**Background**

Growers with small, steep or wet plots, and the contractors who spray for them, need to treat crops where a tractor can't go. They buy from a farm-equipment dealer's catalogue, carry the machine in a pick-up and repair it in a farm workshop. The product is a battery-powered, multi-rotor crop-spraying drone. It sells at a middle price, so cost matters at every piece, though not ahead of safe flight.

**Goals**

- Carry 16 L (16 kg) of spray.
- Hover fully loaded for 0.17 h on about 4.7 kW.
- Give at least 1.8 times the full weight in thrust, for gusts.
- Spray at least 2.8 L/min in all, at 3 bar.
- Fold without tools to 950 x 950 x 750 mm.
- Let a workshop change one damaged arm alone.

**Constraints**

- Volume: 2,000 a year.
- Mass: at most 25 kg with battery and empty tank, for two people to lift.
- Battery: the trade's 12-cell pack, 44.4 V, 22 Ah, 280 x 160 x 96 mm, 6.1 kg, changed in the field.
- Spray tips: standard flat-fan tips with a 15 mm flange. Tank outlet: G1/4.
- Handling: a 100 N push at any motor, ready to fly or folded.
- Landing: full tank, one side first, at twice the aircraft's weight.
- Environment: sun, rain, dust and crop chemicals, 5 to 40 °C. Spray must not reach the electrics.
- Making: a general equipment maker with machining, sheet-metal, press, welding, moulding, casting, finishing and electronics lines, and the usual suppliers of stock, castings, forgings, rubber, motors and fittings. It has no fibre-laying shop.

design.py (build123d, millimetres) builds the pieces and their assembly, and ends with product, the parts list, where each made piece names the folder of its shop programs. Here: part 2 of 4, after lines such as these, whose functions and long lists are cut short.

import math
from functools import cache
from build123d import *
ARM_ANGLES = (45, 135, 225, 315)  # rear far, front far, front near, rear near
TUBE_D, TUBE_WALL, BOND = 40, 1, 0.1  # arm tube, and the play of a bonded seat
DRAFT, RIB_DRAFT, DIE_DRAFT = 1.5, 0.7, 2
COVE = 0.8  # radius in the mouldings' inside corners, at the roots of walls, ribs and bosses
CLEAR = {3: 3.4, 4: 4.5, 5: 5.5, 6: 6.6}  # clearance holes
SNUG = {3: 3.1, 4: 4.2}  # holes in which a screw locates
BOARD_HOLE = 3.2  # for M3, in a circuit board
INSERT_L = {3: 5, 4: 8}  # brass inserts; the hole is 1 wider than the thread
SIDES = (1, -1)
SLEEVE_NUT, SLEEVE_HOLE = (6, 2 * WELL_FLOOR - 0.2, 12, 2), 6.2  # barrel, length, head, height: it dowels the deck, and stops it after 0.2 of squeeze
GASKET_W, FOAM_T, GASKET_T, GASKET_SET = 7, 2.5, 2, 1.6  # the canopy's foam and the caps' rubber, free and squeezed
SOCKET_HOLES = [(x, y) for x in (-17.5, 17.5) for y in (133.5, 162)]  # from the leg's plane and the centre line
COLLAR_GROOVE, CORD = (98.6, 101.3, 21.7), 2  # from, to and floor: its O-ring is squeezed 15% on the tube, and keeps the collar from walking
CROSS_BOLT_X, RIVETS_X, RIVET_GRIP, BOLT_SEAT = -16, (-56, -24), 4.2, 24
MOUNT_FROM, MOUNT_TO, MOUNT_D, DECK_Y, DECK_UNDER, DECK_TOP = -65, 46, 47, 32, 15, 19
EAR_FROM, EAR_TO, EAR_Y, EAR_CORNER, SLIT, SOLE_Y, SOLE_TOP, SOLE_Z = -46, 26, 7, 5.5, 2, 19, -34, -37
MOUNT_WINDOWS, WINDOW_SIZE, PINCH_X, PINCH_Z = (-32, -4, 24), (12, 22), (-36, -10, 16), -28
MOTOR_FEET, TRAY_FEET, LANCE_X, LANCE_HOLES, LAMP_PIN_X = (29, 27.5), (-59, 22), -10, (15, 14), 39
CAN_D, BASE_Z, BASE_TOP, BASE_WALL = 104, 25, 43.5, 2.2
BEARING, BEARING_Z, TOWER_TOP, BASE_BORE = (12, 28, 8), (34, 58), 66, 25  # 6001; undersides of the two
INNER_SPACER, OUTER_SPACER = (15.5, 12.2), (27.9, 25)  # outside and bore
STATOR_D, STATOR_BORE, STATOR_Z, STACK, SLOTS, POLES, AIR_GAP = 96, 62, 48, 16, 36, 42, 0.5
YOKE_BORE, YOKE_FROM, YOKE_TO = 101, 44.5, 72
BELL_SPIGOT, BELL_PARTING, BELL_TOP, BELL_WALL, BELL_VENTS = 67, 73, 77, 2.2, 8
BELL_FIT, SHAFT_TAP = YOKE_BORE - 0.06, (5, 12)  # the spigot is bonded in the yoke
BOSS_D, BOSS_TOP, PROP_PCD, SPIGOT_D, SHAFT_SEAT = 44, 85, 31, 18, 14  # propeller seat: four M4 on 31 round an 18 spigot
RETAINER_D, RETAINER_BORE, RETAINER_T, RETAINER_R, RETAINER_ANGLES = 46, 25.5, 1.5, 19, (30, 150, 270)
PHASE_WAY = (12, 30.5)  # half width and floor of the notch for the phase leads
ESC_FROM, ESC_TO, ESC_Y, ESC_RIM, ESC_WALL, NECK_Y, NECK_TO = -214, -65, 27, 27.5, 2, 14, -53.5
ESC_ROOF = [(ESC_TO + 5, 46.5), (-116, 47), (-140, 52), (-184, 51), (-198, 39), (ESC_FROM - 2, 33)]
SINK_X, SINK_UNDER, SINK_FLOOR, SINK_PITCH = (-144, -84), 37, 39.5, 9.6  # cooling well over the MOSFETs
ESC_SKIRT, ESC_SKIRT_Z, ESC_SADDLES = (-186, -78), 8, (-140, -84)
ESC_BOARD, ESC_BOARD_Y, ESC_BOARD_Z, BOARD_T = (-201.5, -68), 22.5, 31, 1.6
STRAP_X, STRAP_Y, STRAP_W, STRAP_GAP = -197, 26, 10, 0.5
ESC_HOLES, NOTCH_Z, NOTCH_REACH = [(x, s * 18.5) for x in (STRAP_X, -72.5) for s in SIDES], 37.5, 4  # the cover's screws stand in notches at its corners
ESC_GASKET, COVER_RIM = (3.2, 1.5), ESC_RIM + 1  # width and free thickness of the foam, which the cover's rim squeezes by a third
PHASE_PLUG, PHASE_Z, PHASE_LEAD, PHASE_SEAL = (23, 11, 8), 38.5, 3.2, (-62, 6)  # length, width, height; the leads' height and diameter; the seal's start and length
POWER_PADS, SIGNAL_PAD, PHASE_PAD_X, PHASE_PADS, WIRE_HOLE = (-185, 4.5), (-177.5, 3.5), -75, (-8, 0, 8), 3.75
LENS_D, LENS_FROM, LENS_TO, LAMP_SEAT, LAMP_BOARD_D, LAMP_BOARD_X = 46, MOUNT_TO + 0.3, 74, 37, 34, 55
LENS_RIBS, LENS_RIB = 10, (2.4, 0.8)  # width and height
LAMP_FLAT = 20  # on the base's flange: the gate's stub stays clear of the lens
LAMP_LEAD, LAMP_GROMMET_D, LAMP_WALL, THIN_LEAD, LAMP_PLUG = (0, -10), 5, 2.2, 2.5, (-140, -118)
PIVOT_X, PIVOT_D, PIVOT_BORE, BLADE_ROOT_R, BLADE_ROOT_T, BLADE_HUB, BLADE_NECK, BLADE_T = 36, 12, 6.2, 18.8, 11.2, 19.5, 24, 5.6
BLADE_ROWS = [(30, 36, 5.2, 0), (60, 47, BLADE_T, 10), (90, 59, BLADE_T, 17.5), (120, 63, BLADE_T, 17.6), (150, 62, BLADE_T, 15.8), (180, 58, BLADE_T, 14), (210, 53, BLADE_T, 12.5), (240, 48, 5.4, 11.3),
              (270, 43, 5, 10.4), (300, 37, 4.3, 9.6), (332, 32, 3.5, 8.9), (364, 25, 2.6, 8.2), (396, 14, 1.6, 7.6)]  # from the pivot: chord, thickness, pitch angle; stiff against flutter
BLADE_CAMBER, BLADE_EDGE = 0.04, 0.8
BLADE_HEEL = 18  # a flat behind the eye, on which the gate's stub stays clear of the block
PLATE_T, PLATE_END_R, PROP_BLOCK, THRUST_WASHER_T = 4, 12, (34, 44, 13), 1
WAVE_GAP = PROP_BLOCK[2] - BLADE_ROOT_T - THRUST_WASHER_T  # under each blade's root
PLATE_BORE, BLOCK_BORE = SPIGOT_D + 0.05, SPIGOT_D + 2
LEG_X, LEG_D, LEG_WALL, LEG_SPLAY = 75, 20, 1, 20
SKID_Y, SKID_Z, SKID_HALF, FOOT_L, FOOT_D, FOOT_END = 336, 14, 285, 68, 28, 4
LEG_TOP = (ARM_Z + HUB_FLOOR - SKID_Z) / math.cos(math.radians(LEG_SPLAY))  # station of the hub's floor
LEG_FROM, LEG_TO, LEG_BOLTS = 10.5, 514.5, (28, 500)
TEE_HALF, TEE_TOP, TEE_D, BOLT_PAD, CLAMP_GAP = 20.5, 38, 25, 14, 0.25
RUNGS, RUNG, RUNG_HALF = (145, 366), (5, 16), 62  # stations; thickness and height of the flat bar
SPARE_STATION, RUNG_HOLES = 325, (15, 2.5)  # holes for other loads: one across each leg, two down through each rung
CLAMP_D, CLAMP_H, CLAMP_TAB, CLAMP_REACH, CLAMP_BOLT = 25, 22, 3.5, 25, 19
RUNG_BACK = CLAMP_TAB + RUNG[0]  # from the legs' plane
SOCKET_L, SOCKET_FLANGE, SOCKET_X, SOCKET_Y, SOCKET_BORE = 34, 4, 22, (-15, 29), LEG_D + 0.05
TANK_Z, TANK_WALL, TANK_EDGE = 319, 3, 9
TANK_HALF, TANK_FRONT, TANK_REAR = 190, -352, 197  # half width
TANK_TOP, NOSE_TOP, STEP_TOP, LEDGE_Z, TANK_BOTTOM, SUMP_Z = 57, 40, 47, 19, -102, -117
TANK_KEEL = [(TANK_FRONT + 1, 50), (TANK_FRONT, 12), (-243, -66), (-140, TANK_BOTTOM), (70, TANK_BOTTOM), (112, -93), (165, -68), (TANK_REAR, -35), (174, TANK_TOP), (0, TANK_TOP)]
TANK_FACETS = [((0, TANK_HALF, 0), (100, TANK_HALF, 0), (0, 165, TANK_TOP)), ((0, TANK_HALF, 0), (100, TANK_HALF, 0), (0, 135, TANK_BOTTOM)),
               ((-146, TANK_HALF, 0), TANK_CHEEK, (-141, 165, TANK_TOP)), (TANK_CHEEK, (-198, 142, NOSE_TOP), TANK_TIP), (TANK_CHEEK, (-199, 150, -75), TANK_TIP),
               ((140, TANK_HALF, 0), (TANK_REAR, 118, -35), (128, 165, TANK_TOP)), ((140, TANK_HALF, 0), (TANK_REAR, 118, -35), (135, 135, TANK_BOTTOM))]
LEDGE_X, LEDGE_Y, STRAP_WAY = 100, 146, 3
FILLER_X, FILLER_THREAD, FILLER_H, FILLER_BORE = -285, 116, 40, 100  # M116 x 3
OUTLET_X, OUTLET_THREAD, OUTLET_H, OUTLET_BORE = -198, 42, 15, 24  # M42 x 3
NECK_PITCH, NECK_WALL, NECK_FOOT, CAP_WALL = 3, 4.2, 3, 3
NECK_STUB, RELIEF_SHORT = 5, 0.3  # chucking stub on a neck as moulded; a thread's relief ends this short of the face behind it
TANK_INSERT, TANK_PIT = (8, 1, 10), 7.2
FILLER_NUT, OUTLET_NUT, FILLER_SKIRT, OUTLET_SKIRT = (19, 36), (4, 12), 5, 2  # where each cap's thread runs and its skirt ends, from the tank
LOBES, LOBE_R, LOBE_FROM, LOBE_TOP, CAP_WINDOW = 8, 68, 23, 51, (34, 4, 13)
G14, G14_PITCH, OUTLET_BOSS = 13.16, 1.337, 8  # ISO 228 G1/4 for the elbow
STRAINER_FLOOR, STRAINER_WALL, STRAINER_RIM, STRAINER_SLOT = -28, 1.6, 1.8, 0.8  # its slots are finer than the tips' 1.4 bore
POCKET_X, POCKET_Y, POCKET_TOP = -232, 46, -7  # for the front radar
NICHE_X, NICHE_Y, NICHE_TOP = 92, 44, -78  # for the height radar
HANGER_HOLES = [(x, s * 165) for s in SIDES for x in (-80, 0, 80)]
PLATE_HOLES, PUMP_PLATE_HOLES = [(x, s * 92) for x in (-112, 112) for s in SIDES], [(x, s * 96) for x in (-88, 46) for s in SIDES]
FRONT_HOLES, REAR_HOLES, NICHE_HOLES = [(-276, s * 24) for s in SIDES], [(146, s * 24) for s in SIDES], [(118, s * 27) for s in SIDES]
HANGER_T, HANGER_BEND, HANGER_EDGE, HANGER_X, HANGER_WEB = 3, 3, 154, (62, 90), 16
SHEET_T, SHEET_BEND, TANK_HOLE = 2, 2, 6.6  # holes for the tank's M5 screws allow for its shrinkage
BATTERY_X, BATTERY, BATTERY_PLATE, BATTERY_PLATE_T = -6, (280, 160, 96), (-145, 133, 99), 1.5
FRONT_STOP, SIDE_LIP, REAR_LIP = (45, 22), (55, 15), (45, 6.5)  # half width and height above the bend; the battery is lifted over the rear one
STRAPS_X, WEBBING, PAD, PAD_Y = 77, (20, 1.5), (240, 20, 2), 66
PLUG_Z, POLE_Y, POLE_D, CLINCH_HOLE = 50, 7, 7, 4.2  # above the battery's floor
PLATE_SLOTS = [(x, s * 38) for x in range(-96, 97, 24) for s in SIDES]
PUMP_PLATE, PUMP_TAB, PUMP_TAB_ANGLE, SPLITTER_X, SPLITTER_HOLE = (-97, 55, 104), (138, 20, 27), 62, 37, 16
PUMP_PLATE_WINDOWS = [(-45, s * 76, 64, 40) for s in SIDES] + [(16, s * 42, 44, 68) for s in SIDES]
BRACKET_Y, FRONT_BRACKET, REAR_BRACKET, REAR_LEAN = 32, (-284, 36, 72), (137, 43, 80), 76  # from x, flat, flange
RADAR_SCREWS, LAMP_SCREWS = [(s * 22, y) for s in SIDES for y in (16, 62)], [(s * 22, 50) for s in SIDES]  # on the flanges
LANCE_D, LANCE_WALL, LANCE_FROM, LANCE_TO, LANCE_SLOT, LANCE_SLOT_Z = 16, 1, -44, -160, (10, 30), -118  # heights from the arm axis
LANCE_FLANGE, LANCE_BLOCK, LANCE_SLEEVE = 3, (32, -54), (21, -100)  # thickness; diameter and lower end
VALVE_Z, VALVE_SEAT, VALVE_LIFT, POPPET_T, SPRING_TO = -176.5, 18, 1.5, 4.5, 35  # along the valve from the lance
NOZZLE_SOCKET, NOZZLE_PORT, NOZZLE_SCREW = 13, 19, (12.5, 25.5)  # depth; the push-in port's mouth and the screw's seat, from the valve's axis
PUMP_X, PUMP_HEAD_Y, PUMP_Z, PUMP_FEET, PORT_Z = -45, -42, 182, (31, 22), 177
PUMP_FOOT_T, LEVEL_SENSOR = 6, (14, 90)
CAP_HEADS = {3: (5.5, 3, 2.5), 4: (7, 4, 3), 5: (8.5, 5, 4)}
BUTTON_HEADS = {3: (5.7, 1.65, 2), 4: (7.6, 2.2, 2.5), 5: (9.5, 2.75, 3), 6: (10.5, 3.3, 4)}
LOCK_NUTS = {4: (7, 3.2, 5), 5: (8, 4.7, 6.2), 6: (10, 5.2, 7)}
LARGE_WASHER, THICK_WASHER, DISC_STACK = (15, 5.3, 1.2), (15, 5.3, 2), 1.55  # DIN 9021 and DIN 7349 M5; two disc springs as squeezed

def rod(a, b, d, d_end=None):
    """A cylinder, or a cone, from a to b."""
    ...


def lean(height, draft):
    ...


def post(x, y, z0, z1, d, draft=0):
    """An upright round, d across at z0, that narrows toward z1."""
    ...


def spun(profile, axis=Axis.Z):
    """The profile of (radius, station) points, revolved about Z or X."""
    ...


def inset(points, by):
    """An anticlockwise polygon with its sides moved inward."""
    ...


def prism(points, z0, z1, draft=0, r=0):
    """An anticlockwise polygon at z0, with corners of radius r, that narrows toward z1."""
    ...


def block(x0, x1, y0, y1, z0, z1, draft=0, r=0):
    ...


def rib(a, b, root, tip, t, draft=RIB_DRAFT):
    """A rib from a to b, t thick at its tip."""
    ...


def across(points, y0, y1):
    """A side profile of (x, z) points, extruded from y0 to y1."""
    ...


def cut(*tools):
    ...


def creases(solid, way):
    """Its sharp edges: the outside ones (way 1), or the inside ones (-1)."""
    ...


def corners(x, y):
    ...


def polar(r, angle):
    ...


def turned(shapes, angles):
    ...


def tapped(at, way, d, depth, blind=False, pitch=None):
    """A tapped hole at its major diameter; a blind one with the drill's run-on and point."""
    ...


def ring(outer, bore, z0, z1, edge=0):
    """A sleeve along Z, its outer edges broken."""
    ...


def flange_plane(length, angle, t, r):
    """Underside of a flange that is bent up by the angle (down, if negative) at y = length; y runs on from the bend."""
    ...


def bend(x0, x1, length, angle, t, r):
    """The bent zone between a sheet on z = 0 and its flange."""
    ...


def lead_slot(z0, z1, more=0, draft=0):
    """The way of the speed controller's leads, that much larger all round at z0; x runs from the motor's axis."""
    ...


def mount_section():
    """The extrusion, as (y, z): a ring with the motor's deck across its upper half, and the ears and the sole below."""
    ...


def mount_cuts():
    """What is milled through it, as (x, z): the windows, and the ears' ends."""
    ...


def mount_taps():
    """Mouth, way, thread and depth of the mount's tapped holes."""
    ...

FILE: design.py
@cache
def make_motor_mount():
    """A slit clamp: three screws pinch it on the tube."""
    section, cuts = Plane.YZ.offset(MOUNT_FROM) * mount_section(), Plane.XZ * mount_cuts()
    with BuildPart() as mount:
        extrude(section, amount=MOUNT_TO - MOUNT_FROM)
        extrude(cuts, amount=DECK_Y, both=True, mode=Mode.SUBTRACT)
        cut(block(MOUNT_FROM, MOUNT_TO, -SLIT / 2, SLIT / 2, SOLE_Z, 0))
        cut(*[rod((x, 0, PINCH_Z), (x, EAR_Y, PINCH_Z), CLEAR[4]) for x in PINCH_X], *[post(x, y, DECK_UNDER, DECK_TOP, CLEAR[4]) for x, y in corners(*MOTOR_FEET)])
        cut(*[tapped(*tap) for tap in mount_taps()])
    return mount.part


def base_taps():
    return [((x, y, DECK_TOP), (0, 0, 1), 4, 13) for x, y in corners(*MOTOR_FEET)] + [((*polar(RETAINER_R, a), TOWER_TOP), (0, 0, -1), 3, 8, True) for a in RETAINER_ANGLES]


def phase_notch():
    return block(-CAN_D, -CAN_D / 2 + 6, -PHASE_WAY[0], PHASE_WAY[0], PHASE_WAY[1], BASE_TOP + 1, -4)


@cache
def make_motor_base(machined=True):
    """Not machined: the casting, with a web across the bore, and stock on both seats and the tower's face."""
    r, floor, stock, seat = CAN_D / 2, BASE_Z + BASE_WALL, 0 if machined else 0.5, BEARING[1] / 2
    top, carrier = TOWER_TOP + stock, STATOR_BORE / 2
    with BuildPart() as base:
        add(spun([(0, BASE_Z), (r, BASE_Z), (r - 0.35, BASE_TOP), (r - 2.2, BASE_TOP), (r - 2.9, floor), (0, floor)]))
        add(post(0, 0, top, floor, 2 * seat + 5, -1.3))
        with PolarLocations(0, 6, 30):  # spokes that carry the stator
            add([rib((10, 0), (carrier + 0.5, 0), floor, STATOR_Z + STACK, 2.2, 1.3), rib((20, 0), (carrier + 3, 0), floor, STATOR_Z + stock, 2.8, 1.4)])
        add(turned([block(seat, RETAINER_R + 3.2, -3, 3, top, floor, -1.3, r=2)], RETAINER_ANGLES))
        add([post(x, y, BASE_Z, z, 8.6, DIE_DRAFT) for x, y in corners(*MOTOR_FEET) for z in (DECK_TOP, DECK_TOP + 13)])
        with PolarLocations(26, 6):  # air inlets
            add(post(0, 0, BASE_Z, floor + 1, 11, -3), mode=Mode.SUBTRACT)
        cut(phase_notch())
        if machined:
            cut(spun([(0, BASE_Z), (BASE_BORE / 2, BASE_Z), (BASE_BORE / 2, BEARING_Z[0]), (seat, BEARING_Z[0]), (seat, top - 0.5), (seat + 0.5, top), (0, top)]))
            cut(ring(2 * carrier + 8, 2 * carrier, STATOR_Z, top), *[tapped(*tap) for tap in base_taps()])
        else:
            cut(spun([(0, floor), (BASE_BORE / 2 - 0.8, floor), (BASE_BORE / 2 - 0.4, BEARING_Z[0] + stock), (seat - 1.2, BEARING_Z[0] + stock), (seat - 0.3, top), (0, top)]))
    return base.part


def prop_spots():
    return [polar(PROP_PCD / 2, a) for a in ARM_ANGLES]


def bell_vents():
    return turned([prism([(42, -10), (CAN_D / 2 + 3, -13), (CAN_D / 2 + 3, 13), (42, 10)], BELL_PARTING, BELL_TOP + 1, -4)], [360 * (k + 0.5) / BELL_VENTS for k in range(BELL_VENTS)])


@cache
def make_motor_bell(machined=True):
    """Not machined: the casting, with a web across the bore, and stock on spigot, bore and both ends of the hub."""
    r, under, stock = CAN_D / 2, BELL_TOP - BELL_WALL, 0 if machined else 0.5
    spigot, nose = BELL_FIT / 2, TOWER_TOP - stock
    fit = [(spigot - 0.5, BELL_SPIGOT), (spigot, BELL_SPIGOT + 0.5), (spigot, YOKE_TO), (r - 0.05, YOKE_TO)] if machined else [(spigot + 0.3, BELL_SPIGOT), (spigot + 0.6, YOKE_TO - stock), (r - 0.1, YOKE_TO - stock)]
    bore = [(SHAFT_SEAT / 2 + 0.5, BOSS_TOP), (SHAFT_SEAT / 2, BOSS_TOP - 0.5), (SHAFT_SEAT / 2, nose)] if machined else [(0, BOSS_TOP + stock), (0, BOSS_TOP - 2), (5.8, BOSS_TOP - 2), (6.45, nose)]
    with BuildPart() as bell:
        with BuildSketch(Plane.XZ):
            Polygon((8.4, nose), (8.7, 70.5), (10.5, 70.5), (11, BOSS_TOP - 3), (19, BOSS_TOP - 3), (19.5, under), (47.8, under), (48.3, BELL_SPIGOT), *fit, (r, BELL_PARTING),
                    (r - 0.2, BELL_TOP), (BOSS_D / 2, BELL_TOP), (BOSS_D / 2 - lean(BOSS_TOP + stock - BELL_TOP, DIE_DRAFT), BOSS_TOP + stock), *bore, align=None)
        revolve(axis=Axis.Z)
        with PolarLocations(0, BELL_VENTS):  # fan vanes
            add(rib((20.5, 0), (49, 0), under + 1, 71.2, 1.6, 3))
        add(turned([rib((9.5, 0), (20.5, 0), BOSS_TOP - 2, under, 7.6, DIE_DRAFT)], ARM_ANGLES))
        cut(*bell_vents())
        if machined:
            cut(*[tapped((x, y, BOSS_TOP), (0, 0, -1), 4, BOSS_TOP - under) for x, y in prop_spots()])
    return bell.part


@cache
def make_rotor_yoke():
    with BuildPart() as yoke:
        add(ring(CAN_D, YOKE_BORE, YOKE_FROM, YOKE_TO, 0.3))
    return yoke.part


def shaft_profile():
    """From the tapped end up: journals, the seat that is pressed into the bell, and the head that centres the propeller."""
    end, journal, seat, head = BEARING_Z[0] + 0.3, BEARING[0] / 2, SHAFT_SEAT / 2 + 0.01, SPIGOT_D / 2 - 0.02
    return [(journal - 0.5, end), (journal, end + 0.5), (journal, TOWER_TOP + 1), (seat - 0.5, TOWER_TOP + 1), (seat, TOWER_TOP + 2), (seat, BOSS_TOP),
            (head, BOSS_TOP), (head, BOSS_TOP + 2.5), (head - 0.5, BOSS_TOP + 3)]


@cache
def make_motor_shaft():
    profile = shaft_profile()
    with BuildPart() as shaft:
        with BuildSketch(Plane.XZ):
            Polygon((0, profile[0][1]), *profile, (0, profile[-1][1]), align=None)
        revolve(axis=Axis.Z)
        cut(tapped((0, 0, profile[0][1]), (0, 0, 1), *SHAFT_TAP, True))
    return shaft.part


@cache
def make_inner_spacer():
    with BuildPart() as spacer:
        add(ring(*INNER_SPACER, BEARING_Z[0] + BEARING[2], BEARING_Z[1], 0.3))
    return spacer.part


@cache
def make_outer_spacer():
    with BuildPart() as spacer:
        add(ring(*OUTER_SPACER, BEARING_Z[0] + BEARING[2], BEARING_Z[1], 0.3))
    return spacer.part


@cache
def make_bearing_retainer():
    with BuildPart() as plate:
        with BuildSketch():
            Circle(RETAINER_D / 2)
            Circle(RETAINER_BORE / 2, mode=Mode.SUBTRACT)
            with Locations(*[polar(RETAINER_R, a) for a in RETAINER_ANGLES]):
                Circle(CLEAR[3] / 2, mode=Mode.SUBTRACT)
        extrude(amount=RETAINER_T)
    return plate.part


def esc_cover_form(wall=0):
    """The cover's outside; with a wall, the room inside it."""
    side = across(inset([(ESC_FROM - 2, 0), (ESC_TO + 5, 0), *ESC_ROOF], wall), -40, 40)
    plan = block(ESC_FROM + wall, ESC_TO - wall, wall - ESC_Y, ESC_Y - wall, COVER_RIM, 55, DIE_DRAFT, r=6 - wall)
    return (plan & side) + block(ESC_TO - 8, NECK_TO - wall, wall - NECK_Y, NECK_Y - wall, COVER_RIM, 44 - wall, DIE_DRAFT)


def sink_grooves():
    return [block(*SINK_X, k * SINK_PITCH - 3.2, k * SINK_PITCH + 3.2, SINK_FLOOR, 55, -DIE_DRAFT) for k in range(-2, 3)]


def cover_notches(wall=0):
    """Open to the cover's side and end, round each screw; with a wall, what they take from the room inside."""
    reach, middle = NOTCH_REACH + wall, (ESC_FROM + ESC_TO) / 2
    ends = [(x, math.copysign(1, x - middle), y, math.copysign(1, y)) for x, y in ESC_HOLES]
    return [block(x - sx * reach, x + sx * 30, y - sy * reach, y + sy * 30, NOTCH_Z - wall, 55, -DIE_DRAFT, r=2 + wall) for x, sx, y, sy in ends]


def neck_window():
    """Lets the phase leads out; its rim keeps their seal in."""
    return block(NECK_TO - 4, NECK_TO + 4, 3.2 - NECK_Y, NECK_Y - 3.2, COVER_RIM - 1, PHASE_Z + 2.2, DIE_DRAFT)


@cache
def make_controller_cover(drilled=True):
    top = ESC_BOARD_Z + BOARD_T
    with BuildPart() as room:
        add(esc_cover_form(ESC_WALL))
        cut(block(SINK_X[0] - 2.2, SINK_X[1] + 2.2, -40, 40, SINK_UNDER, 55, -DIE_DRAFT), *cover_notches(ESC_WALL))
        cut(*[post(x, y, top, NOTCH_Z, 6.4, -DIE_DRAFT) for x, y in ESC_HOLES])
    with BuildPart() as cover:
        add(esc_cover_form())
        cut(room.part, *sink_grooves(), *cover_notches(), neck_window())
        if drilled:
            cut(*[post(x, y, top, NOTCH_Z, CLEAR[3]) for x, y in ESC_HOLES])
    return cover.part


@cache
def make_controller_gasket():
    """Under the cover's rim; the phase seal stands on its tongue."""
    width, thick = ESC_GASKET
    with BuildPart() as gasket:
        add([block(ESC_FROM, ESC_TO, -ESC_Y, ESC_Y, 0, thick, r=6), block(ESC_TO - 8, NECK_TO, -NECK_Y, NECK_Y, 0, thick)])
        cut(block(ESC_FROM + width, ESC_TO - width, width - ESC_Y, ESC_Y - width, 0, thick, r=6 - width))
    return gasket.part


@cache
def make_phase_seal():
    """Threaded on the motor's three leads, which run along z; the cover's neck squeezes it by a tenth both ways."""
    low, high, length = NECK_Y - 0.8, NECK_Y - 1.3, PHASE_SEAL[1]
    with BuildPart() as seal:
        add(prism([(-low, COVER_RIM), (low, COVER_RIM), (high, 43.6), (-high, 43.6)], 0, length, RIB_DRAFT))
        cut(*[post(y, PHASE_Z, 0, length, PHASE_LEAD) for y in PHASE_PADS])
    return seal.part


def board_leads():
    """Place and diameter of the four leads that leave the board downward."""
    return [(x, s * y, d) for (x, y), d in ((POWER_PADS, 4.2), (SIGNAL_PAD, THIN_LEAD)) for s in SIDES]


@cache
def make_lead_seal():
    """Threaded on those leads; it is a little wider than the saddle's slot, which it stops."""
    with BuildPart() as seal:
        add([lead_slot(ESC_RIM, ESC_RIM + 1.5, 2), lead_slot(ESC_RIM, ESC_RIM - 4.5, 0.6, DRAFT)])
        cut(*[post(x, y, 20, ESC_BOARD_Z, d) for x, y, d in board_leads()])
    return seal.part


def saddle_seat():
    return rod((ESC_FROM, 0, 0), (ESC_TO, 0, 0), TUBE_D)


def saddle_cores():
    """What the cavity forms: the leads' slot, whose core shuts on the tube's seat, and the blind holes of the board's inserts."""
    return [lead_slot(ESC_RIM, 10, 0, RIB_DRAFT) - saddle_seat(), *[post(x, y, ESC_BOARD_Z, ESC_BOARD_Z - INSERT_L[3] - 1.5, 4) for x, y in ESC_HOLES]]


@cache
def make_controller_saddle():
    """Carries board and cover: on the mount by two feet, on the tube by ribs and the strap."""
    under = ESC_RIM - 2.5
    with BuildPart() as saddle:
        add(block(ESC_FROM, ESC_TO, -ESC_Y, ESC_Y, ESC_RIM, under, 2, r=6))
        add([block(ESC_TO - 8, NECK_TO, 1 - ESC_Y, ESC_Y - 1, ESC_RIM, under, 2, r=2), block(ESC_FROM - 8, ESC_FROM + 8, -12, 12, ESC_RIM, under, 2, r=3)])
        add([block(*ESC_SKIRT, s * (ESC_Y - 2.4), s * (ESC_Y - 0.2), under, ESC_SKIRT_Z, RIB_DRAFT) for s in SIDES])
        add([rib((x, 1 - ESC_Y + 0.5), (x, ESC_Y - 1.5), under, ESC_SKIRT_Z + 2, 1.8) for x in ESC_SADDLES] + [rib((STRAP_X, -STRAP_Y), (STRAP_X, STRAP_Y), under, STRAP_GAP, 2.6)])
        add([post(STRAP_X, s * STRAP_Y, ESC_RIM, STRAP_GAP, 8.4, 1) for s in SIDES] + [post(TRAY_FEET[0], s * TRAY_FEET[1], under, DECK_TOP, 7.4, 1) for s in SIDES])
        add(lead_slot(under, 14, 1.8, RIB_DRAFT))
        fillet([edge for edge in creases(saddle.part, -1) if abs(edge.center().Y) < ESC_Y - 2 and edge.center().Z < under + 0.1 and edge.center().X < ESC_TO], COVE)
        add([post(x, y, ESC_RIM, z, 7.8, 2) for x, y in ESC_HOLES for z in (ESC_BOARD_Z, under - 2.2)])
        cut(saddle_seat(), *saddle_cores())
        cut(*[post(STRAP_X, s * STRAP_Y, 0, 7, 4) for s in SIDES], *[post(STRAP_X, s * STRAP_Y, 7, under - 1, 3.8, RIB_DRAFT) for s in SIDES])
        cut(*[post(TRAY_FEET[0], s * TRAY_FEET[1], 0, ESC_BOARD_Z, CLEAR[3]) for s in SIDES])
    return saddle.part


@cache
def make_controller_strap():
    r, half = TUBE_D / 2, STRAP_W / 2
    with BuildPart() as strap:
        add(spun([(0, -half), (r, -half), (r + 2.4, 0.4 - half), (r + 2.4, half - 0.4), (r, half), (0, half)], Axis.X))
        split(bisect_by=Plane.XY.offset(-STRAP_GAP), keep=Keep.BOTTOM)
        add(block(-half, half, -STRAP_Y - 4.5, STRAP_Y + 4.5, -STRAP_GAP, -STRAP_GAP - 3, 2, r=2))
        cut(rod((-STRAP_W, 0, 0), (STRAP_W, 0, 0), TUBE_D), *[post(0, s * STRAP_Y, 0, -5, CLEAR[3]) for s in SIDES])
    return strap.part


@cache
def make_controller_board():
    with BuildPart() as board:
        add(block(*ESC_BOARD, -ESC_BOARD_Y, ESC_BOARD_Y, 0, BOARD_T, r=3))
        cut(*[post(x, y, 0, BOARD_T, BOARD_HOLE) for x, y in ESC_HOLES])
        cut(*[post(x, y, 0, BOARD_T, WIRE_HOLE) for x, y in [(POWER_PADS[0], s * POWER_PADS[1]) for s in SIDES] + [(PHASE_PAD_X, y) for y in PHASE_PADS]])
    return board.part


@cache
def make_lamp_base(drilled=True):
    """Plugs the tube's end; its step carries the lens's O-ring."""
    plug, face = TUBE_D / 2 - TUBE_WALL - 0.3, LAMP_BOARD_X - 2
    with BuildPart() as base:
        with BuildSketch() as section:
            Polygon((MOUNT_TO - 13, 16.6), (MOUNT_TO - 13, plug - 0.6), (MOUNT_TO - 12, plug - 0.15), (MOUNT_TO, plug), (MOUNT_TO, 20.6), (MOUNT_TO + 2.4, 20.5), (MOUNT_TO + 2.4, LAMP_SEAT / 2),
                    (face, LAMP_SEAT / 2 - 0.05), (face, 4), (LAMP_BOARD_X, 3.9), (LAMP_BOARD_X, 2), (LAMP_BOARD_X - 9, 2), (LAMP_BOARD_X - 9, 0), (LAMP_BOARD_X - 11, 0), (LAMP_BOARD_X - 11, 3.8),
                    (face - LAMP_WALL, 4), (face - LAMP_WALL, 16.3), align=None)
            for corner, r in (((face - LAMP_WALL, 16.3), LAMP_WALL / 2), ((face - LAMP_WALL, 4), COVE), ((face, 4), COVE), ((MOUNT_TO + 2.4, LAMP_SEAT / 2), COVE), ((MOUNT_TO, plug), 0.3)):
                fillet(section.vertices().sort_by_distance(corner)[0], r)
        revolve(axis=Axis.X)
        cut(rod((MOUNT_TO, *LAMP_LEAD), (face, *LAMP_LEAD), LAMP_GROMMET_D), block(MOUNT_TO, face, -TUBE_D / 2, TUBE_D / 2, LAMP_FLAT, TUBE_D))
        if drilled:
            cut(rod((LAMP_PIN_X, -TUBE_D, 0), (LAMP_PIN_X, TUBE_D, 0), SNUG[3]))
    return base.part


@cache
def make_lamp_board():
    with BuildPart() as board:
        add(ring(LAMP_BOARD_D, BOARD_HOLE, 0, BOARD_T))
    return board.part


@cache
def make_lamp_lens():
    """A ribbed dome; its post holds the board down."""
    r, foot, (width, high) = LENS_D / 2, LAMP_BOARD_X + BOARD_T, LENS_RIB
    with BuildSketch() as crest:
        with BuildLine():
            Polyline((LENS_TO - 1, 8), (LENS_TO + high, 8.4))
            RadiusArc((LENS_TO + high, 8.4), (60, r - 0.4 + high), -16.5)
            Polyline((60, r - 0.4 + high), (LENS_FROM, r + high), (LENS_FROM, r - 1), (60, r - 1.4))
            RadiusArc((60, r - 1.4), (LENS_TO - 1, 8), 15)
        make_face()
    grip = (Rot(-10, 0, 0) * Solid.revolve(crest.face(), 20, Axis.X) & Rot(0, 90, 0) * block(-width / 2, width / 2, 0, 2 * r, LENS_FROM - 1, LENS_TO + 2, 1)).solid()
    with BuildPart() as lens:
        with BuildSketch():
            with BuildLine():
                Polyline((60, r - 0.4), (LENS_FROM, r), (LENS_FROM, 20.8), (MOUNT_TO + 2.4, 20.7), (MOUNT_TO + 2.9, 20.1), (MOUNT_TO + 5.6, 20.05), (MOUNT_TO + 5.6, LAMP_SEAT / 2 + 0.2), (60, 18.5))
                RadiusArc((60, 18.5), (LENS_TO - 2.8, 7), 12.5)
                Polyline((LENS_TO - 2.8, 7), (LENS_TO - 2.8, 3.9), (foot, 3.5), (foot, 1.9), (LENS_TO, 1.7), (LENS_TO, 8))
                RadiusArc((LENS_TO, 8), (60, r - 0.4), -16)
            make_face()
        revolve(axis=Axis.X)
        add([Rot(360 * (k + 0.5) / LENS_RIBS, 0, 0) * grip for k in range(LENS_RIBS)])
    return lens.part


# ---------------------------------------------------------------- Propeller


def aerofoil(x, chord, thick, pitch, side):
    """Points of a blade's back (side 1), face (-1) or mean line (0), from the leading edge to the trailing edge."""
    points = []
    for f in (0, 0.015, 0.07, 0.18, 0.35, 0.55, 0.78, 1):
        half = 1.42 * math.sqrt(f) * (1 - f) ** 1.25 * (thick - BLADE_EDGE * 0.3) + f * BLADE_EDGE / 2
        points.append(Vector(x, (0.42 - f) * chord, BLADE_CAMBER * chord * (4 * f * (1 - f) - 0.8) + side * half).rotate(Axis.X, pitch))
    return points


def blade_section(*row):
    back, face = aerofoil(*row, 1), aerofoil(*row, -1)
    round_the_nose = Edge.make_spline(back[::-1] + face[1:], parameters=list(range(2 * len(back) - 1)))
    return Wire([round_the_nose, Edge.make_line(face[-1], back[-1])])


@cache
def make_blade():
    """Turns anticlockwise from above."""
    half = BLADE_ROOT_T / 2
    with BuildPart() as blade:
        add(Solid.make_loft([blade_section(*row) for row in BLADE_ROWS]))
        for s in SIDES:
            with BuildSketch():
                Circle(BLADE_ROOT_R)
                Polygon((0, -BLADE_ROOT_R), (BLADE_NECK, -BLADE_ROOT_R), (34, -22.4), (34, 16.4), (BLADE_NECK, BLADE_ROOT_R), (0, BLADE_ROOT_R), align=None)
            extrude(amount=s * BLADE_T / 2)
            add(post(0, 0, 0, s * half, BLADE_HUB, DRAFT))
        cut(post(0, 0, -half, half, PIVOT_D + 0.2), block(-BLADE_HEEL, -BLADE_NECK, -BLADE_ROOT_R, BLADE_ROOT_R, -half, half))
    return blade.part


@cache
def make_reverse_blade():
    with BuildPart() as blade:
        add(make_blade())
        mirror(about=Plane.XZ, mode=Mode.REPLACE)
    return blade.part


@cache
def make_propeller_plate():
    with BuildPart() as plate:
        with BuildSketch():
            SlotCenterToCenter(2 * PIVOT_X, 2 * PLATE_END_R)
            RectangleRounded(*PROP_BLOCK[:2], 4)
            Circle(PLATE_BORE / 2, mode=Mode.SUBTRACT)
            with Locations(*prop_spots()):
                Circle(CLEAR[4] / 2, mode=Mode.SUBTRACT)
            with Locations((PIVOT_X, 0), (-PIVOT_X, 0)):
                Circle(PIVOT_BORE / 2, mode=Mode.SUBTRACT)
        extrude(amount=PLATE_T)
    return plate.part


@cache
def make_propeller_block():
    """Spaces the plates; its long sides stop the blades."""
    x, y, z = PROP_BLOCK
    with BuildPart() as spacer:
        Box(x, y, z, align=(Align.CENTER, Align.CENTER, Align.MIN))
        cut(post(0, 0, 0, z, BLOCK_BORE), *[post(*spot, 0, z, CLEAR[4]) for spot in prop_spots()])
    return spacer.part


@cache
def make_pivot_bush():
    with BuildPart() as bush:
        add(ring(PIVOT_D, PIVOT_BORE, 0, PROP_BLOCK[2], 0.3))
    return bush.part


# ---------------------------------------------------------------- Landing gear


@cache
def make_leg():
    with BuildPart() as leg:
        add(ring(LEG_D, LEG_D - 2 * LEG_WALL, LEG_FROM, LEG_TO))
        cut(*[rod((0, -LEG_D, z), (0, LEG_D, z), SNUG[4]) for z in (*LEG_BOLTS, RUNGS[1], SPARE_STATION)])
    return leg.part


@cache
def make_skid():
    half = SKID_HALF - FOOT_END
    with BuildPart() as skid:
        add(rod((-half, 0, 0), (half, 0, 0), LEG_D))
        cut(rod((-half, 0, 0), (half, 0, 0), LEG_D - 2 * LEG_WALL), *[rod((s * LEG_X, -LEG_D, 0), (s * LEG_X, LEG_D, 0), SNUG[4]) for s in SIDES])
    return skid.part

def tee_bores(reach=60):
    return [rod((-reach, 0, 0), (reach, 0, 0), LEG_D), rod((0, 0, 0), (0, 0, reach), LEG_D)]


@cache
def make_skid_tee():
    """One of two like halves that the bolts draw onto leg and skid."""
    r, bore = TEE_D / 2, LEG_D / 2
    with BuildPart() as tee:
        add(spun([(0, -TEE_HALF), (bore, -TEE_HALF), (r, 0.8 - TEE_HALF), (r, TEE_HALF - 0.8), (bore, TEE_HALF), (0, TEE_HALF)], Axis.X))
        add(spun([(0, 0), (r - 0.1, 0), (r - 0.1, TEE_TOP - 0.8), (bore, TEE_TOP), (0, TEE_TOP)]))
        add([rod((0, -bore, z), (0, -BOLT_PAD, z), 9.6, 9) for z in (0, LEG_BOLTS[0])])
        split(bisect_by=Plane.XZ.offset(CLAMP_GAP), keep=Keep.TOP)
        cut(tee_bores()[0], rod((0, 0, 0), (0, 0, 60), LEG_D - 0.02), *[rod((0, 0, z), (0, -LEG_D, z), SNUG[4]) for z in (0, LEG_BOLTS[0])])
    return tee.part


@cache
def make_skid_foot():
    """A rubber sleeve, ribbed at its closed end, which is at x = 0."""
    r, bore = FOOT_D / 2, LEG_D / 2 - 0.3
    ribs = [p for x in (-9, -20) for p in ((r, x + 2), (r - 1.2, x + 1), (r - 1.2, x - 1), (r, x - 2))]
    with BuildPart() as foot:
        add(spun([(0, 0), (r - 3, 0), (r, -2.5), *ribs, (r, -32), (r - 1.5, -35), (r - 1.5, 1 - FOOT_L), (r - 2.5, -FOOT_L), (bore, -FOOT_L), (bore, -FOOT_END), (0, -FOOT_END)], Axis.X))
    return foot.part


@cache
def make_rung():
    thick, high = RUNG
    with BuildPart() as rung:
        Box(2 * RUNG_HALF, thick, high)
        cut(*[rod((s * (LEG_X - CLAMP_BOLT), -thick, 0), (s * (LEG_X - CLAMP_BOLT), thick, 0), CLEAR[4]) for s in SIDES])
        cut(*[post(s * RUNG_HOLES[0], 0, -high, high, RUNG_HOLES[1]) for s in SIDES])
    return rung.part


def clamp_section():
    with BuildSketch() as section:
        Circle(CLAMP_D / 2)
        Rectangle(CLAMP_REACH, 2 * CLAMP_TAB, align=(Align.MIN, Align.CENTER))
        Circle(LEG_D / 2, mode=Mode.SUBTRACT)
    return section.sketch


def leg_clamp(*holes):
    """A slit ring with two tabs; the bolt through tabs and rung draws it tight on the leg."""
    section = clamp_section()
    with BuildPart() as clamp:
        extrude(section, amount=CLAMP_H / 2, both=True)
        cut(block(0, CLAMP_REACH, -SLIT / 2, SLIT / 2, -CLAMP_H, CLAMP_H), *[rod((x, -CLAMP_D, 0), (x, CLAMP_D, 0), CLEAR[4]) for x in holes])
    return clamp.part


@cache
def make_rung_clamp():
    return leg_clamp(CLAMP_BOLT)


@cache
def make_tank_clamp():
    """Also bolted through the leg: it carries the tank."""
    return leg_clamp(CLAMP_BOLT, 0)


def socket_face():
    """The hub's floor, as the leg socket sees it."""
    return Plane(Rot(LEG_SPLAY, 0, 0))


def socket_holes():
    leg = SKID_Y - LEG_TOP * math.sin(math.radians(LEG_SPLAY))
    return [(x, leg - y) for x, y in SOCKET_HOLES]


@cache
def make_leg_socket(drilled=True):
    """z runs up the leg, from the hub's floor."""
    face, seat, bolt = socket_face(), LEG_TO - LEG_TOP, LEG_BOLTS[1] - LEG_TOP
    with BuildPart() as socket:
        add(block(-SOCKET_X, SOCKET_X, *SOCKET_Y, 12, -12, 1, r=4))
        split(bisect_by=face.offset(-SOCKET_FLANGE), keep=Keep.TOP)
        add([post(0, 0, 8, -SOCKET_L, 26.4, 1), block(-4.5, 4.5, -BOLT_PAD - 0.3, BOLT_PAD + 0.3, 8, -SOCKET_L + 4, 0.6)])
        add(across([(-SOCKET_X + 1, 3), (-9, 6 - SOCKET_L), (9, 6 - SOCKET_L), (SOCKET_X - 1, 3)], 5, 11) & rib((-30, 8), (30, 8), 3, -SOCKET_L, 2))
        split(bisect_by=face, keep=Keep.BOTTOM)
        cut(post(0, 0, seat, 12, 17.6, -1))
        if drilled:
            cut(post(0, 0, -SOCKET_L, seat, SOCKET_BORE), post(0, 0, -SOCKET_L, 0.5 - SOCKET_L, SOCKET_BORE + 1, 45))
            cut(rod((0, -LEG_D, bolt), (0, LEG_D, bolt), SNUG[4]), *[face * post(x, y, 1, -SOCKET_FLANGE, CLEAR[4]) for x, y in socket_holes()])
        else:
            cut(post(0, 0, -SOCKET_L, seat, LEG_D - 0.25, RIB_DRAFT))
    return socket.part


# ---------------------------------------------------------------- Tank


def softened(solid, r):
    return solid.fillet(r, solid.edges())


def tank_inserts():
    """Mouth of each insert's blind pit, and the way out of it."""
    up = [(HANGER_HOLES, LEDGE_Z), (PLATE_HOLES, TANK_TOP), (REAR_HOLES, STEP_TOP)]
    down = [(PUMP_PLATE_HOLES, TANK_BOTTOM), (FRONT_HOLES, POCKET_TOP), (NICHE_HOLES, NICHE_TOP)]
    return [(x, y, z, way) for way, groups in ((1, up), (-1, down)) for spots, z in groups for x, y in spots]


@cache
def tank_hull():
    """The faceted hull, drawn in by the radius of its edges."""
    with BuildPart() as hull:
        add(across(inset(TANK_KEEL[:-1] + [(TANK_FRONT + 1.2, TANK_TOP)], TANK_EDGE)[1:], -TANK_HALF, TANK_HALF))
        for facet in TANK_FACETS:
            for s in SIDES:
                a, b, c = (Vector(x, s * y, z) for x, y, z in facet)
                normal = (b - a).cross(c - a).normalized()
                normal *= math.copysign(1, normal.dot(a))
                split(bisect_by=Plane(a - normal * TANK_EDGE, z_dir=normal), keep=Keep.BOTTOM)
    return hull.part.solid()


@cache
def tank_form(wall=0):
    """The tank's outside; with a wall, the room inside it."""
    def dent(x0, x1, y0, y1, floor, mouth, draft=4, r=6):
        way, more = math.copysign(1, mouth - floor), lean(wall, 45 - draft / 2)
        (x0, x1), (y0, y1) = sorted((x0, x1)), sorted((y0, y1))
        return softened(block(x0 - more, x1 + more, y0 - more, y1 + more, floor - way * wall, mouth, -draft), r + wall)

    with BuildPart() as form:
        add(tank_hull().offset_3d([], TANK_EDGE - wall, kind=Kind.ARC))
        cut(dent(-420, -212, -250, 250, NOSE_TOP, 120, 55), dent(128, 260, -250, 250, STEP_TOP, 120, 35))
        cut(dent(-92, 92, -250, 250, TANK_TOP - STRAP_WAY, 120, 50, 4))
        cut(*[dent(-LEDGE_X, LEDGE_X, s * LEDGE_Y, s * 250, LEDGE_Z, 120, 6) for s in SIDES])
        cut(*[dent(-14, 16, s * 128, s * 250, -9, -160, 3, 11) for s in SIDES])  # a stiffening flute in each side
        cut(*[dent(x - 15, x + 15, s * 171, s * 250, -5, -160, 3, 7) for x, s in corners(LEG_X, 1)])  # dimples behind the legs
        sump = across(inset([(-240, -30), (-238, SUMP_Z), (-158, SUMP_Z), (-120, TANK_BOTTOM + 8), (-120, -30)], wall), -80, 80)
        add(softened((sump & block(-300, 0, wall - 56, 56 - wall, -20, SUMP_Z - 5, 4)).solid(), 7 - wall))
        cut(dent(-420, POCKET_X - 8, -POCKET_Y, POCKET_Y, POCKET_TOP, -160, 0.8), dent(NICHE_X, 260, -NICHE_Y, NICHE_Y, NICHE_TOP, -160))
        pits = [post(x, y, z + way, z - way * (TANK_INSERT[2] + 1.5 + wall), TANK_PIT + 2 * wall) for x, y, z, way in tank_inserts()]
        cut(*[softened(pit, wall) if wall else pit for pit in pits])
    return form.part


@cache
def make_tank():
    with BuildPart() as tank:
        add(tank_form())
        cut(tank_form(TANK_WALL))
        cut(post(FILLER_X, 0, NOSE_TOP - 5, NOSE_TOP + 1, FILLER_BORE), post(OUTLET_X, 0, SUMP_Z - 1, SUMP_Z + 5, OUTLET_BORE))
    return tank.part


def neck(thread, height, bore, cut_thread):
    """Spin-welded into the tank, standing on z = 0. Its thread is cut after moulding"""
    r, inner, spigot = thread / 2, thread / 2 - NECK_WALL, bore / 2 - 0.1
    end = -TANK_WALL if cut_thread else -TANK_WALL - NECK_STUB
    outside = [(r, 0), (r, height - 1.5), (r - 1.5, height)] if cut_thread else [(r + 0.2 + lean(height, RIB_DRAFT), 0), (r + 0.2, height)]
    with BuildPart() as part:
        with BuildSketch(Plane.XZ):
            Polygon((spigot - 2 - lean(NECK_FOOT - end, 1), end), (spigot - lean(end, 1), end), (spigot, 0), *outside,
                    (inner + lean(height, RIB_DRAFT), height), (inner, NECK_FOOT), (spigot - 2, NECK_FOOT), align=None)
        revolve(axis=Axis.Z)
    return part.part


@cache
def make_filler_neck(cut_thread=True):
    return neck(FILLER_THREAD, FILLER_H, FILLER_BORE, cut_thread)


@cache
def make_outlet_neck(cut_thread=True):
    return neck(OUTLET_THREAD, OUTLET_H, OUTLET_BORE, cut_thread)


def cap_shell(thread, height, skirt, belt, nut, cut_thread):
    """A screw cap over a neck that stands on z = 0, widest at its belt. Its thread is cut after moulding"""
    r, ceiling, core = thread / 2, height + GASKET_SET, (thread - NECK_PITCH) / 2 - 0.1
    seat, relief = core - lean(ceiling - nut[0], RIB_DRAFT), ceiling - RELIEF_SHORT
    inside = [(seat, relief), (r + 0.2, relief), (r + 0.2, nut[1]), (r, nut[1]), (r, nut[0])] if cut_thread else [(core, nut[0])]
    outside = [(r + 3.3 - lean(z - belt, RIB_DRAFT), z) for z in sorted({skirt, belt, ceiling + CAP_WALL})]
    return spun([(0, ceiling + CAP_WALL), (0, ceiling), (seat, ceiling), *inside, (r + 0.3, nut[0]), (r + 0.6, skirt), *outside])


def lobe_cores():
    return turned([block(FILLER_THREAD / 2 + 3.6, LOBE_R - 2.2, -9, 9, LOBE_FROM - 1, LOBE_TOP - 2.4, RIB_DRAFT)], [360 * k / LOBES for k in range(LOBES)])


def cap_windows():
    width, height, z = CAP_WINDOW
    return [Rot(-s * 90, 0, 0) * block(-width / 2, width / 2, -s * z - height / 2, -s * z + height / 2, FILLER_THREAD / 2 - 6, LOBE_R + 30, -1) for s in SIDES]


@cache
def make_filler_cap(cut_thread=True):
    top = FILLER_H + GASKET_SET + CAP_WALL
    with BuildPart() as cap:
        add(cap_shell(FILLER_THREAD, FILLER_H, FILLER_SKIRT, LOBE_FROM, FILLER_NUT, cut_thread))
        with PolarLocations(0, LOBES):
            add([block(FILLER_THREAD / 2 + 1.2, LOBE_R, -11.5, 11.5, LOBE_FROM, LOBE_TOP, RIB_DRAFT, r=2), rib((9, 0), (FILLER_THREAD / 2 + 2, 0), top - 1, top + 3, 1.8)])
        add(post(0, 0, top - 1, top + 3, 16, DRAFT))
        cut(*lobe_cores(), *cap_windows(), post(0, 0, FILLER_H, top + 3, 8 if cut_thread else 6))
    return cap.part


@cache
def make_outlet_cap(cut_thread=True):
    ceiling = OUTLET_H + GASKET_SET
    with BuildPart() as cap:
        add(cap_shell(OUTLET_THREAD, OUTLET_H, OUTLET_SKIRT, OUTLET_SKIRT, OUTLET_NUT, cut_thread))
        add(post(0, 0, ceiling, ceiling + OUTLET_BOSS, 19.5, DRAFT))
        with PolarLocations(OUTLET_THREAD / 2 + 2.6, 12):
            add(post(0, 0, OUTLET_SKIRT, ceiling + CAP_WALL - 1, 3, DRAFT))
        cut(post(0, 0, ceiling, ceiling + OUTLET_BOSS, *((G14,) if cut_thread else (11.2, DRAFT))))
    return cap.part


def cap_gasket(thread):
    """Wider than the crests of the cap's thread: it springs into the relief behind them, and stays there."""
    with BuildPart() as gasket:
        add(ring(thread - 1, thread - 13, 0, GASKET_T))
    return gasket.part


@cache
def make_filler_gasket():
    return cap_gasket(FILLER_THREAD)


@cache
def make_outlet_gasket():
    return cap_gasket(OUTLET_THREAD)


def strainer_room():
    r, floor = FILLER_BORE / 2 - 2.4, STRAINER_FLOOR + STRAINER_WALL
    return spun([(0, floor), (r - 5.8, floor), (r - 4.1, floor + 2.1), (r - 1.8, -6), (r - 1.6, STRAINER_RIM), (0, STRAINER_RIM)])


@cache
def make_strainer():
    """Hangs by its rim in the filler neck."""
    r, floor = FILLER_BORE / 2 - 2.4, STRAINER_FLOOR
    with BuildPart() as basket:
        add(spun([(0, floor), (r - 5, floor), (r - 2.5, floor + 3), (r - 0.1, -6), (r, 0), (r + 4.5, 0), (r + 4.6, STRAINER_RIM), (0, STRAINER_RIM)]))
        cut(strainer_room())
        for inner, outer, count in ((8, 21, 18), (24, 40, 48)):
            with PolarLocations(0, count):
                add(block(inner, outer, -STRAINER_SLOT / 2, STRAINER_SLOT / 2, floor, floor + STRAINER_WALL), mode=Mode.SUBTRACT)
    return basket.part


def hanger_sizes():
    """The flat's length up to the bend, the bend's angle, and where the clamp bolts pass the web."""
    splay, ledge = math.radians(LEG_SPLAY), TANK_Z + LEDGE_Z
    corner = SKID_Y - (ledge - SKID_Z) * math.tan(splay) - RUNG_BACK / math.cos(splay)
    setback = lean(HANGER_T + HANGER_BEND, (90 + LEG_SPLAY) / 2)
    return corner - setback - HANGER_EDGE, 90 + LEG_SPLAY, RUNGS[1] - (ledge - SKID_Z + RUNG_BACK * math.sin(splay)) / math.cos(splay) - setback


def hanger_outline():
    length, (narrow, wide) = hanger_sizes()[0], HANGER_X
    return [(-wide, 0), (wide, 0), (wide, 22), (narrow, length - 8), (narrow, length), (-narrow, length), (-narrow, length - 8), (-wide, 22)]


@cache
def make_tank_hanger():
    """Bolted to the upper rung; the tank hangs from its flat."""
    length, angle, bolt = hanger_sizes()
    web = flange_plane(length, angle, HANGER_T, HANGER_BEND)
    with BuildPart() as hanger:
        add([prism(hanger_outline(), 0, HANGER_T), bend(-HANGER_X[0], HANGER_X[0], length, angle, HANGER_T, HANGER_BEND), web * block(-HANGER_X[0], HANGER_X[0], 0, HANGER_WEB, 0, HANGER_T)])
        cut(*[post(x, y - HANGER_EDGE, 0, HANGER_T, TANK_HOLE) for x, y in HANGER_HOLES[:3]], *[web * post(s * (LEG_X - CLAMP_BOLT), bolt, 0, HANGER_T, CLEAR[4]) for s in SIDES])
    return hanger.part


def battery_lips():
    """Frame, distance to the bend, half width and height of each lip round the battery."""
    return [(Rot(0, 0, 90), -BATTERY_PLATE[0], *FRONT_STOP), (Rot(0, 0, -90), BATTERY_PLATE[1], *REAR_LIP), *[(Rot(0, 0, a), BATTERY[1] / 2, *SIDE_LIP) for a in (0, 180)]]


@cache
def make_battery_plate():
    """A tray: its lips hold the battery fore, aft and sideways, and the straps hold it down."""
    t = BATTERY_PLATE_T
    with BuildPart() as plate:
        add(block(*BATTERY_PLATE[:2], -BATTERY_PLATE[2], BATTERY_PLATE[2], 0, t, r=6))
        with BuildSketch():
            with Locations(*PLATE_SLOTS):
                SlotOverall(62, 17, rotation=90)
            with Locations(*[(0, s * (BATTERY[1] / 2 + 20)) for s in SIDES]):  # the straps pass at its waist
                RectangleRounded(2 * STRAPS_X + WEBBING[0] + 6, 40, 2)
            with Locations(*PLATE_HOLES):
                Circle(TANK_HOLE / 2)
        extrude(amount=t, mode=Mode.SUBTRACT)
        for frame, length, half, high in battery_lips():
            with Locations(frame):
                add([bend(-half, half, length, 90, t, t), flange_plane(length, 90, t, t) * block(-half, half, 0, high, 0, t)])
    return plate.part


def pump_tab(side):
    """The tab that carries a Y fitting, on the far (1) or near (-1) side; its x runs from the tab's middle."""
    return Pos(SPLITTER_X, 0, 0) * Rot(0, 0, 90 - 90 * side)


def tab_hole(side):
    """The hole in that tab, on its outer face; z runs inward."""
    return pump_tab(side) * flange_plane(PUMP_TAB[0], PUMP_TAB_ANGLE, SHEET_T, SHEET_BEND).location * Pos(0, SPLITTER_HOLE, 0)


def pump_spots():
    return [(PUMP_X + x, y) for x, y in corners(*PUMP_FEET)]


@cache
def make_pump_plate():
    reach, width, length = PUMP_TAB
    flange = flange_plane(reach, PUMP_TAB_ANGLE, SHEET_T, SHEET_BEND)
    with BuildPart() as plate:
        add(block(*PUMP_PLATE[:2], -PUMP_PLATE[2], PUMP_PLATE[2], 0, SHEET_T, r=6))
        for s in SIDES:
            with Locations(pump_tab(s)):
                add([block(-width / 2, width / 2, PUMP_PLATE[2] - 1, reach, 0, SHEET_T), bend(-width / 2, width / 2, reach, PUMP_TAB_ANGLE, SHEET_T, SHEET_BEND),
                     flange * block(-width / 2, width / 2, 0, length, 0, SHEET_T)])
            cut(tab_hole(s) * post(0, 0, 0, SHEET_T, CLINCH_HOLE))
        cut(*[block(x - a / 2, x + a / 2, y - b / 2, y + b / 2, 0, SHEET_T, r=6) for x, y, a, b in PUMP_PLATE_WINDOWS])
        cut(*[post(x, y, 0, SHEET_T, TANK_HOLE) for x, y in PUMP_PLATE_HOLES], post(*LEVEL_SENSOR, 0, SHEET_T, 11))
        cut(*[post(x, y, 0, SHEET_T, 4) for x, y in pump_spots()])
    return plate.part


def bracket(sizes, angle, tank_holes, screws):
    """An angle of sheet: its flat is screwed to the tank, its flange carries a unit. y runs toward the tank's rear."""
    start, length, flange_length = sizes
    flange = flange_plane(length, -angle, SHEET_T, SHEET_BEND)
    with BuildPart() as part:
        add([block(-BRACKET_Y, BRACKET_Y, 0, length, 0, SHEET_T), bend(-BRACKET_Y, BRACKET_Y, length, -angle, SHEET_T, SHEET_BEND), flange * block(-BRACKET_Y, BRACKET_Y, 0, flange_length, 0, SHEET_T)])
        cut(*[post(y, x - start, 0, SHEET_T, TANK_HOLE) for x, y in tank_holes], *[flange * post(x, y, 0, SHEET_T, CLEAR[3]) for x, y in screws])
    return part.part


@cache
def make_front_bracket():
    return bracket(FRONT_BRACKET, 90, FRONT_HOLES, RADAR_SCREWS)


@cache
def make_rear_bracket():
    return bracket(REAR_BRACKET, REAR_LEAN, REAR_HOLES, LAMP_SCREWS)


# ---------------------------------------------------------------- Lances


def lance_foot_core():
    """Hollows the foot's block from above."""
    return spun([(LANCE_D / 2 + 2.2, SOLE_Z + 1), (LANCE_D / 2 + 2.6, LANCE_BLOCK[1] + 2.5), (LANCE_BLOCK[0] / 2 - 2.8, LANCE_BLOCK[1] + 2.5), (LANCE_BLOCK[0] / 2 - 2.4, SOLE_Z + 1)])


@cache
def make_lance_foot(reamed=True):
    under = SOLE_Z - LANCE_FLANGE
    with BuildPart() as foot:
        add(block(-LANCE_HOLES[0] - 5, LANCE_HOLES[0] + 5, -SOLE_Y, SOLE_Y, SOLE_Z, under, 2, r=4))
        add([post(0, 0, under, LANCE_BLOCK[1], LANCE_BLOCK[0], DRAFT), post(0, 0, LANCE_SLEEVE[1], under, LANCE_SLEEVE[0], -RIB_DRAFT)])
        cut(lance_foot_core(), post(0, 0, LANCE_FROM, SOLE_Z, LANCE_D - 2, -1), *[post(x, y, SOLE_Z, under, CLEAR[3]) for x, y in corners(*LANCE_HOLES)])
        cut(post(0, 0, LANCE_SLEEVE[1], LANCE_FROM, LANCE_D + BOND) if reamed else post(0, 0, LANCE_SLEEVE[1], LANCE_FROM, LANCE_D - 0.2, RIB_DRAFT))
    return foot.part


def lance_holes():
    """Mouth and way of the holes for the nozzle's screw: whichever arm the lance hangs on, one of them looks ahead."""
    return [(Vector(*polar(LANCE_D / 2, a), VALVE_Z + NOZZLE_SCREW[1]), -Vector(polar(1, a))) for a in ARM_ANGLES[1:3]]


@cache
def make_lance_tube():
    """The hose enters by the slot, and runs down inside to the nozzle's push-in port."""
    with BuildPart() as tube:
        add(ring(LANCE_D, LANCE_D - 2 * LANCE_WALL, LANCE_TO, LANCE_FROM))
        with BuildSketch(Plane.YZ):
            with Locations((0, LANCE_SLOT_Z)):
                SlotOverall(LANCE_SLOT[1], LANCE_SLOT[0], rotation=90)
        extrude(amount=-LANCE_D, mode=Mode.SUBTRACT)
        cut(*[rod(at, at + way * 3, SNUG[3]) for at, way in lance_holes()])
    return tube.part


# ---------------------------------------------------------------- Bought parts


def hexagon(flats, z0, z1):
    return prism([polar(flats / math.sqrt(3), 60 * k) for k in range(6)], z0, z1)


@cache
def screw(d, length, heads="button"):
    across_head, high, key = (BUTTON_HEADS if heads == "button" else CAP_HEADS)[d]
    r = across_head / 2
    head = [(r, 0.15 * high), (0.9 * r, 0.42 * high), (0.68 * r, 0.76 * high), (0.42 * r, high)] if heads == "button" else [(r, 0.9 * high), (0.9 * r, high)]
    with BuildPart() as part:
        add(spun([(0, -length), (0.38 * d, -length), (d / 2, 0.12 * d - length), (d / 2, 0), (r, 0), *head, (0, high)]))
        cut(hexagon(key, 0.4 * high, high))
    return part.part


@cache
def tapping_screw(d=2.9, length=9.5):
    with BuildPart() as part:
        add(spun([(0, -length), (0.3, -length), (d / 2, 2.3 - length), (d / 2, 0), (2.75, 0), (2.75, 1.4), (1.8, 2.4), (0, 2.4)]))
        cut(block(-1.4, 1.4, -0.3, 0.3, 1.1, 2.4), block(-0.3, 0.3, -1.4, 1.4, 1.1, 2.4))
    return part.part


@cache
def lock_nut(d):
    flats, metal, high = LOCK_NUTS[d]
    with BuildPart() as part:
        add([hexagon(flats, 0, metal), rod((0, 0, metal), (0, 0, high), 0.94 * flats, 0.8 * flats)])
        cut(post(0, 0, 0, high, d))
    return part.part


@cache
def washer(outer, bore, t):
    with BuildPart() as part:
        add(ring(outer, bore, 0, t))
    return part.part


@cache
def spring_washer(outer, bore, t):
    """Bowed, and drawn a little higher than the gap that it presses in."""
    rise = WAVE_GAP + 0.15 - t
    r = outer ** 2 / (8 * rise)
    with BuildPart() as part:
        add(ring(outer, bore, 0, 2))
        with BuildSketch(Plane.XZ):
            with Locations((0, r)):
                Circle(r)
                Circle(r - t, mode=Mode.SUBTRACT)
        extrude(amount=outer, both=True, mode=Mode.INTERSECT)
    return part.part


@cache
def make_disc_springs():
    """Two nested, as squeezed; their rim is on z = 0."""
    with BuildPart() as part:
        add(spun([(2.6, 0.15), (7.5, 0), (7.5, DISC_STACK - 0.15), (4.6, DISC_STACK), (2.6, DISC_STACK)]))
    return part.part


@cache
def make_rivet():
    with BuildPart() as part:
        add(spun([(0, -RIVET_GRIP - 1.8), (1.9, -RIVET_GRIP - 1.1), (2.6, -RIVET_GRIP), (1.5, -RIVET_GRIP), (1.5, 0), (2.6, 0), (1.9, 1.1), (0, 1.8)]))
    return part.part


@cache
def make_stud():
    with BuildPart() as part:
        add(spun([(0, 0), (2, 0), (2, 15.5), (1.55, 16), (0, 16)]))
    return part.part


@cache
def make_clinch_nut():
    with BuildPart() as part:
        add([ring(CLINCH_HOLE, 3, -0.9, 0), ring(6.3, 3, 0, 1.5)])
    return part.part


@cache
def insert(d):
    with BuildPart() as part:
        add(ring(d + 1, d, -INSERT_L[d], 0))
    return part.part


@cache
def make_sleeve_nut():
    """Its head bears on z = 0."""
    barrel, length, head, high = SLEEVE_NUT
    with BuildPart() as nut:
        add(spun([(0, -length), (barrel / 2 - 0.4, -length), (barrel / 2, 0.4 - length), (barrel / 2, 0), (head / 2, 0), (head / 2, high - 0.5), (head / 2 - 1, high), (0, high)]))
        cut(post(0, 0, -length, -1, 4), hexagon(4, 0, high))
    return nut.part


@cache
def make_tank_insert():
    outer, _, length = TANK_INSERT
    with BuildPart() as part:
        add(ring(outer, 5, -length, 0, 0.5))
    return part.part


@cache
def make_set_screw():
    """M3 x 4; its top is on z = 0."""
    with BuildPart() as part:
        add(spun([(0, -4), (1.15, -4), (1.5, -3.64), (1.5, 0), (0, 0)]))
        cut(hexagon(1.5, -1.56, 0))
    return part.part


@cache
def make_dowel():
    with BuildPart() as part:
        add(ring(4, 0, 0, 44, 0.4))
    return part.part


@cache
def o_ring(bore):
    with BuildPart() as part:
        Torus((bore + CORD) / 2, CORD / 2)
    return part.part


@cache
def make_stator_core():
    """36 teeth on a ring, laminated."""
    r = STATOR_D / 2
    with BuildPart() as core:
        with BuildSketch(Plane.XY.offset(STATOR_Z)):
            Circle(r)
            with PolarLocations(0, SLOTS):
                Polygon((34.5, -1.4), (r - 1.4, -2.5), (r - 1, -0.9), (r + 1, -0.9), (r + 1, 0.9), (r - 1, 0.9), (r - 1.4, 2.5), (34.5, 1.4), align=None, mode=Mode.SUBTRACT)
            Circle((STATOR_BORE + 0.04) / 2, mode=Mode.SUBTRACT)
        extrude(amount=STACK)
    return core.part


@cache
def make_stator_winding():
    """The coils' ends above and below the stack, and their turns in the slots."""
    with BuildPart() as winding:
        with PolarLocations(0, SLOTS):
            add(prism([(35, -1.3), (46, -2.3), (46, 2.3), (35, 1.3)], STATOR_Z - 1, STATOR_Z + STACK + 1))
        with PolarLocations(0, SLOTS, 180 / SLOTS):
            add([prism([(35.2, -2.8), (45.6, -3.6), (45.6, 3.6), (35.2, 2.8)], z, z + s * 3.5, 20) for z, s in ((STATOR_Z, -1), (STATOR_Z + STACK, 1))])
    return winding.part


@cache
def make_magnet_ring():
    """42 neodymium magnets in their comb."""
    with BuildPart() as magnets:
        add(ring(YOKE_BORE - 0.06, STATOR_D + 2 * AIR_GAP, STATOR_Z - 1, STATOR_Z + STACK + 1))
        with PolarLocations(0, POLES):
            add(block(STATOR_D / 2, YOKE_BORE / 2 - 0.4, -0.6, 0.6, STATOR_Z - 1, STATOR_Z + STACK + 1), mode=Mode.SUBTRACT)
    return magnets.part
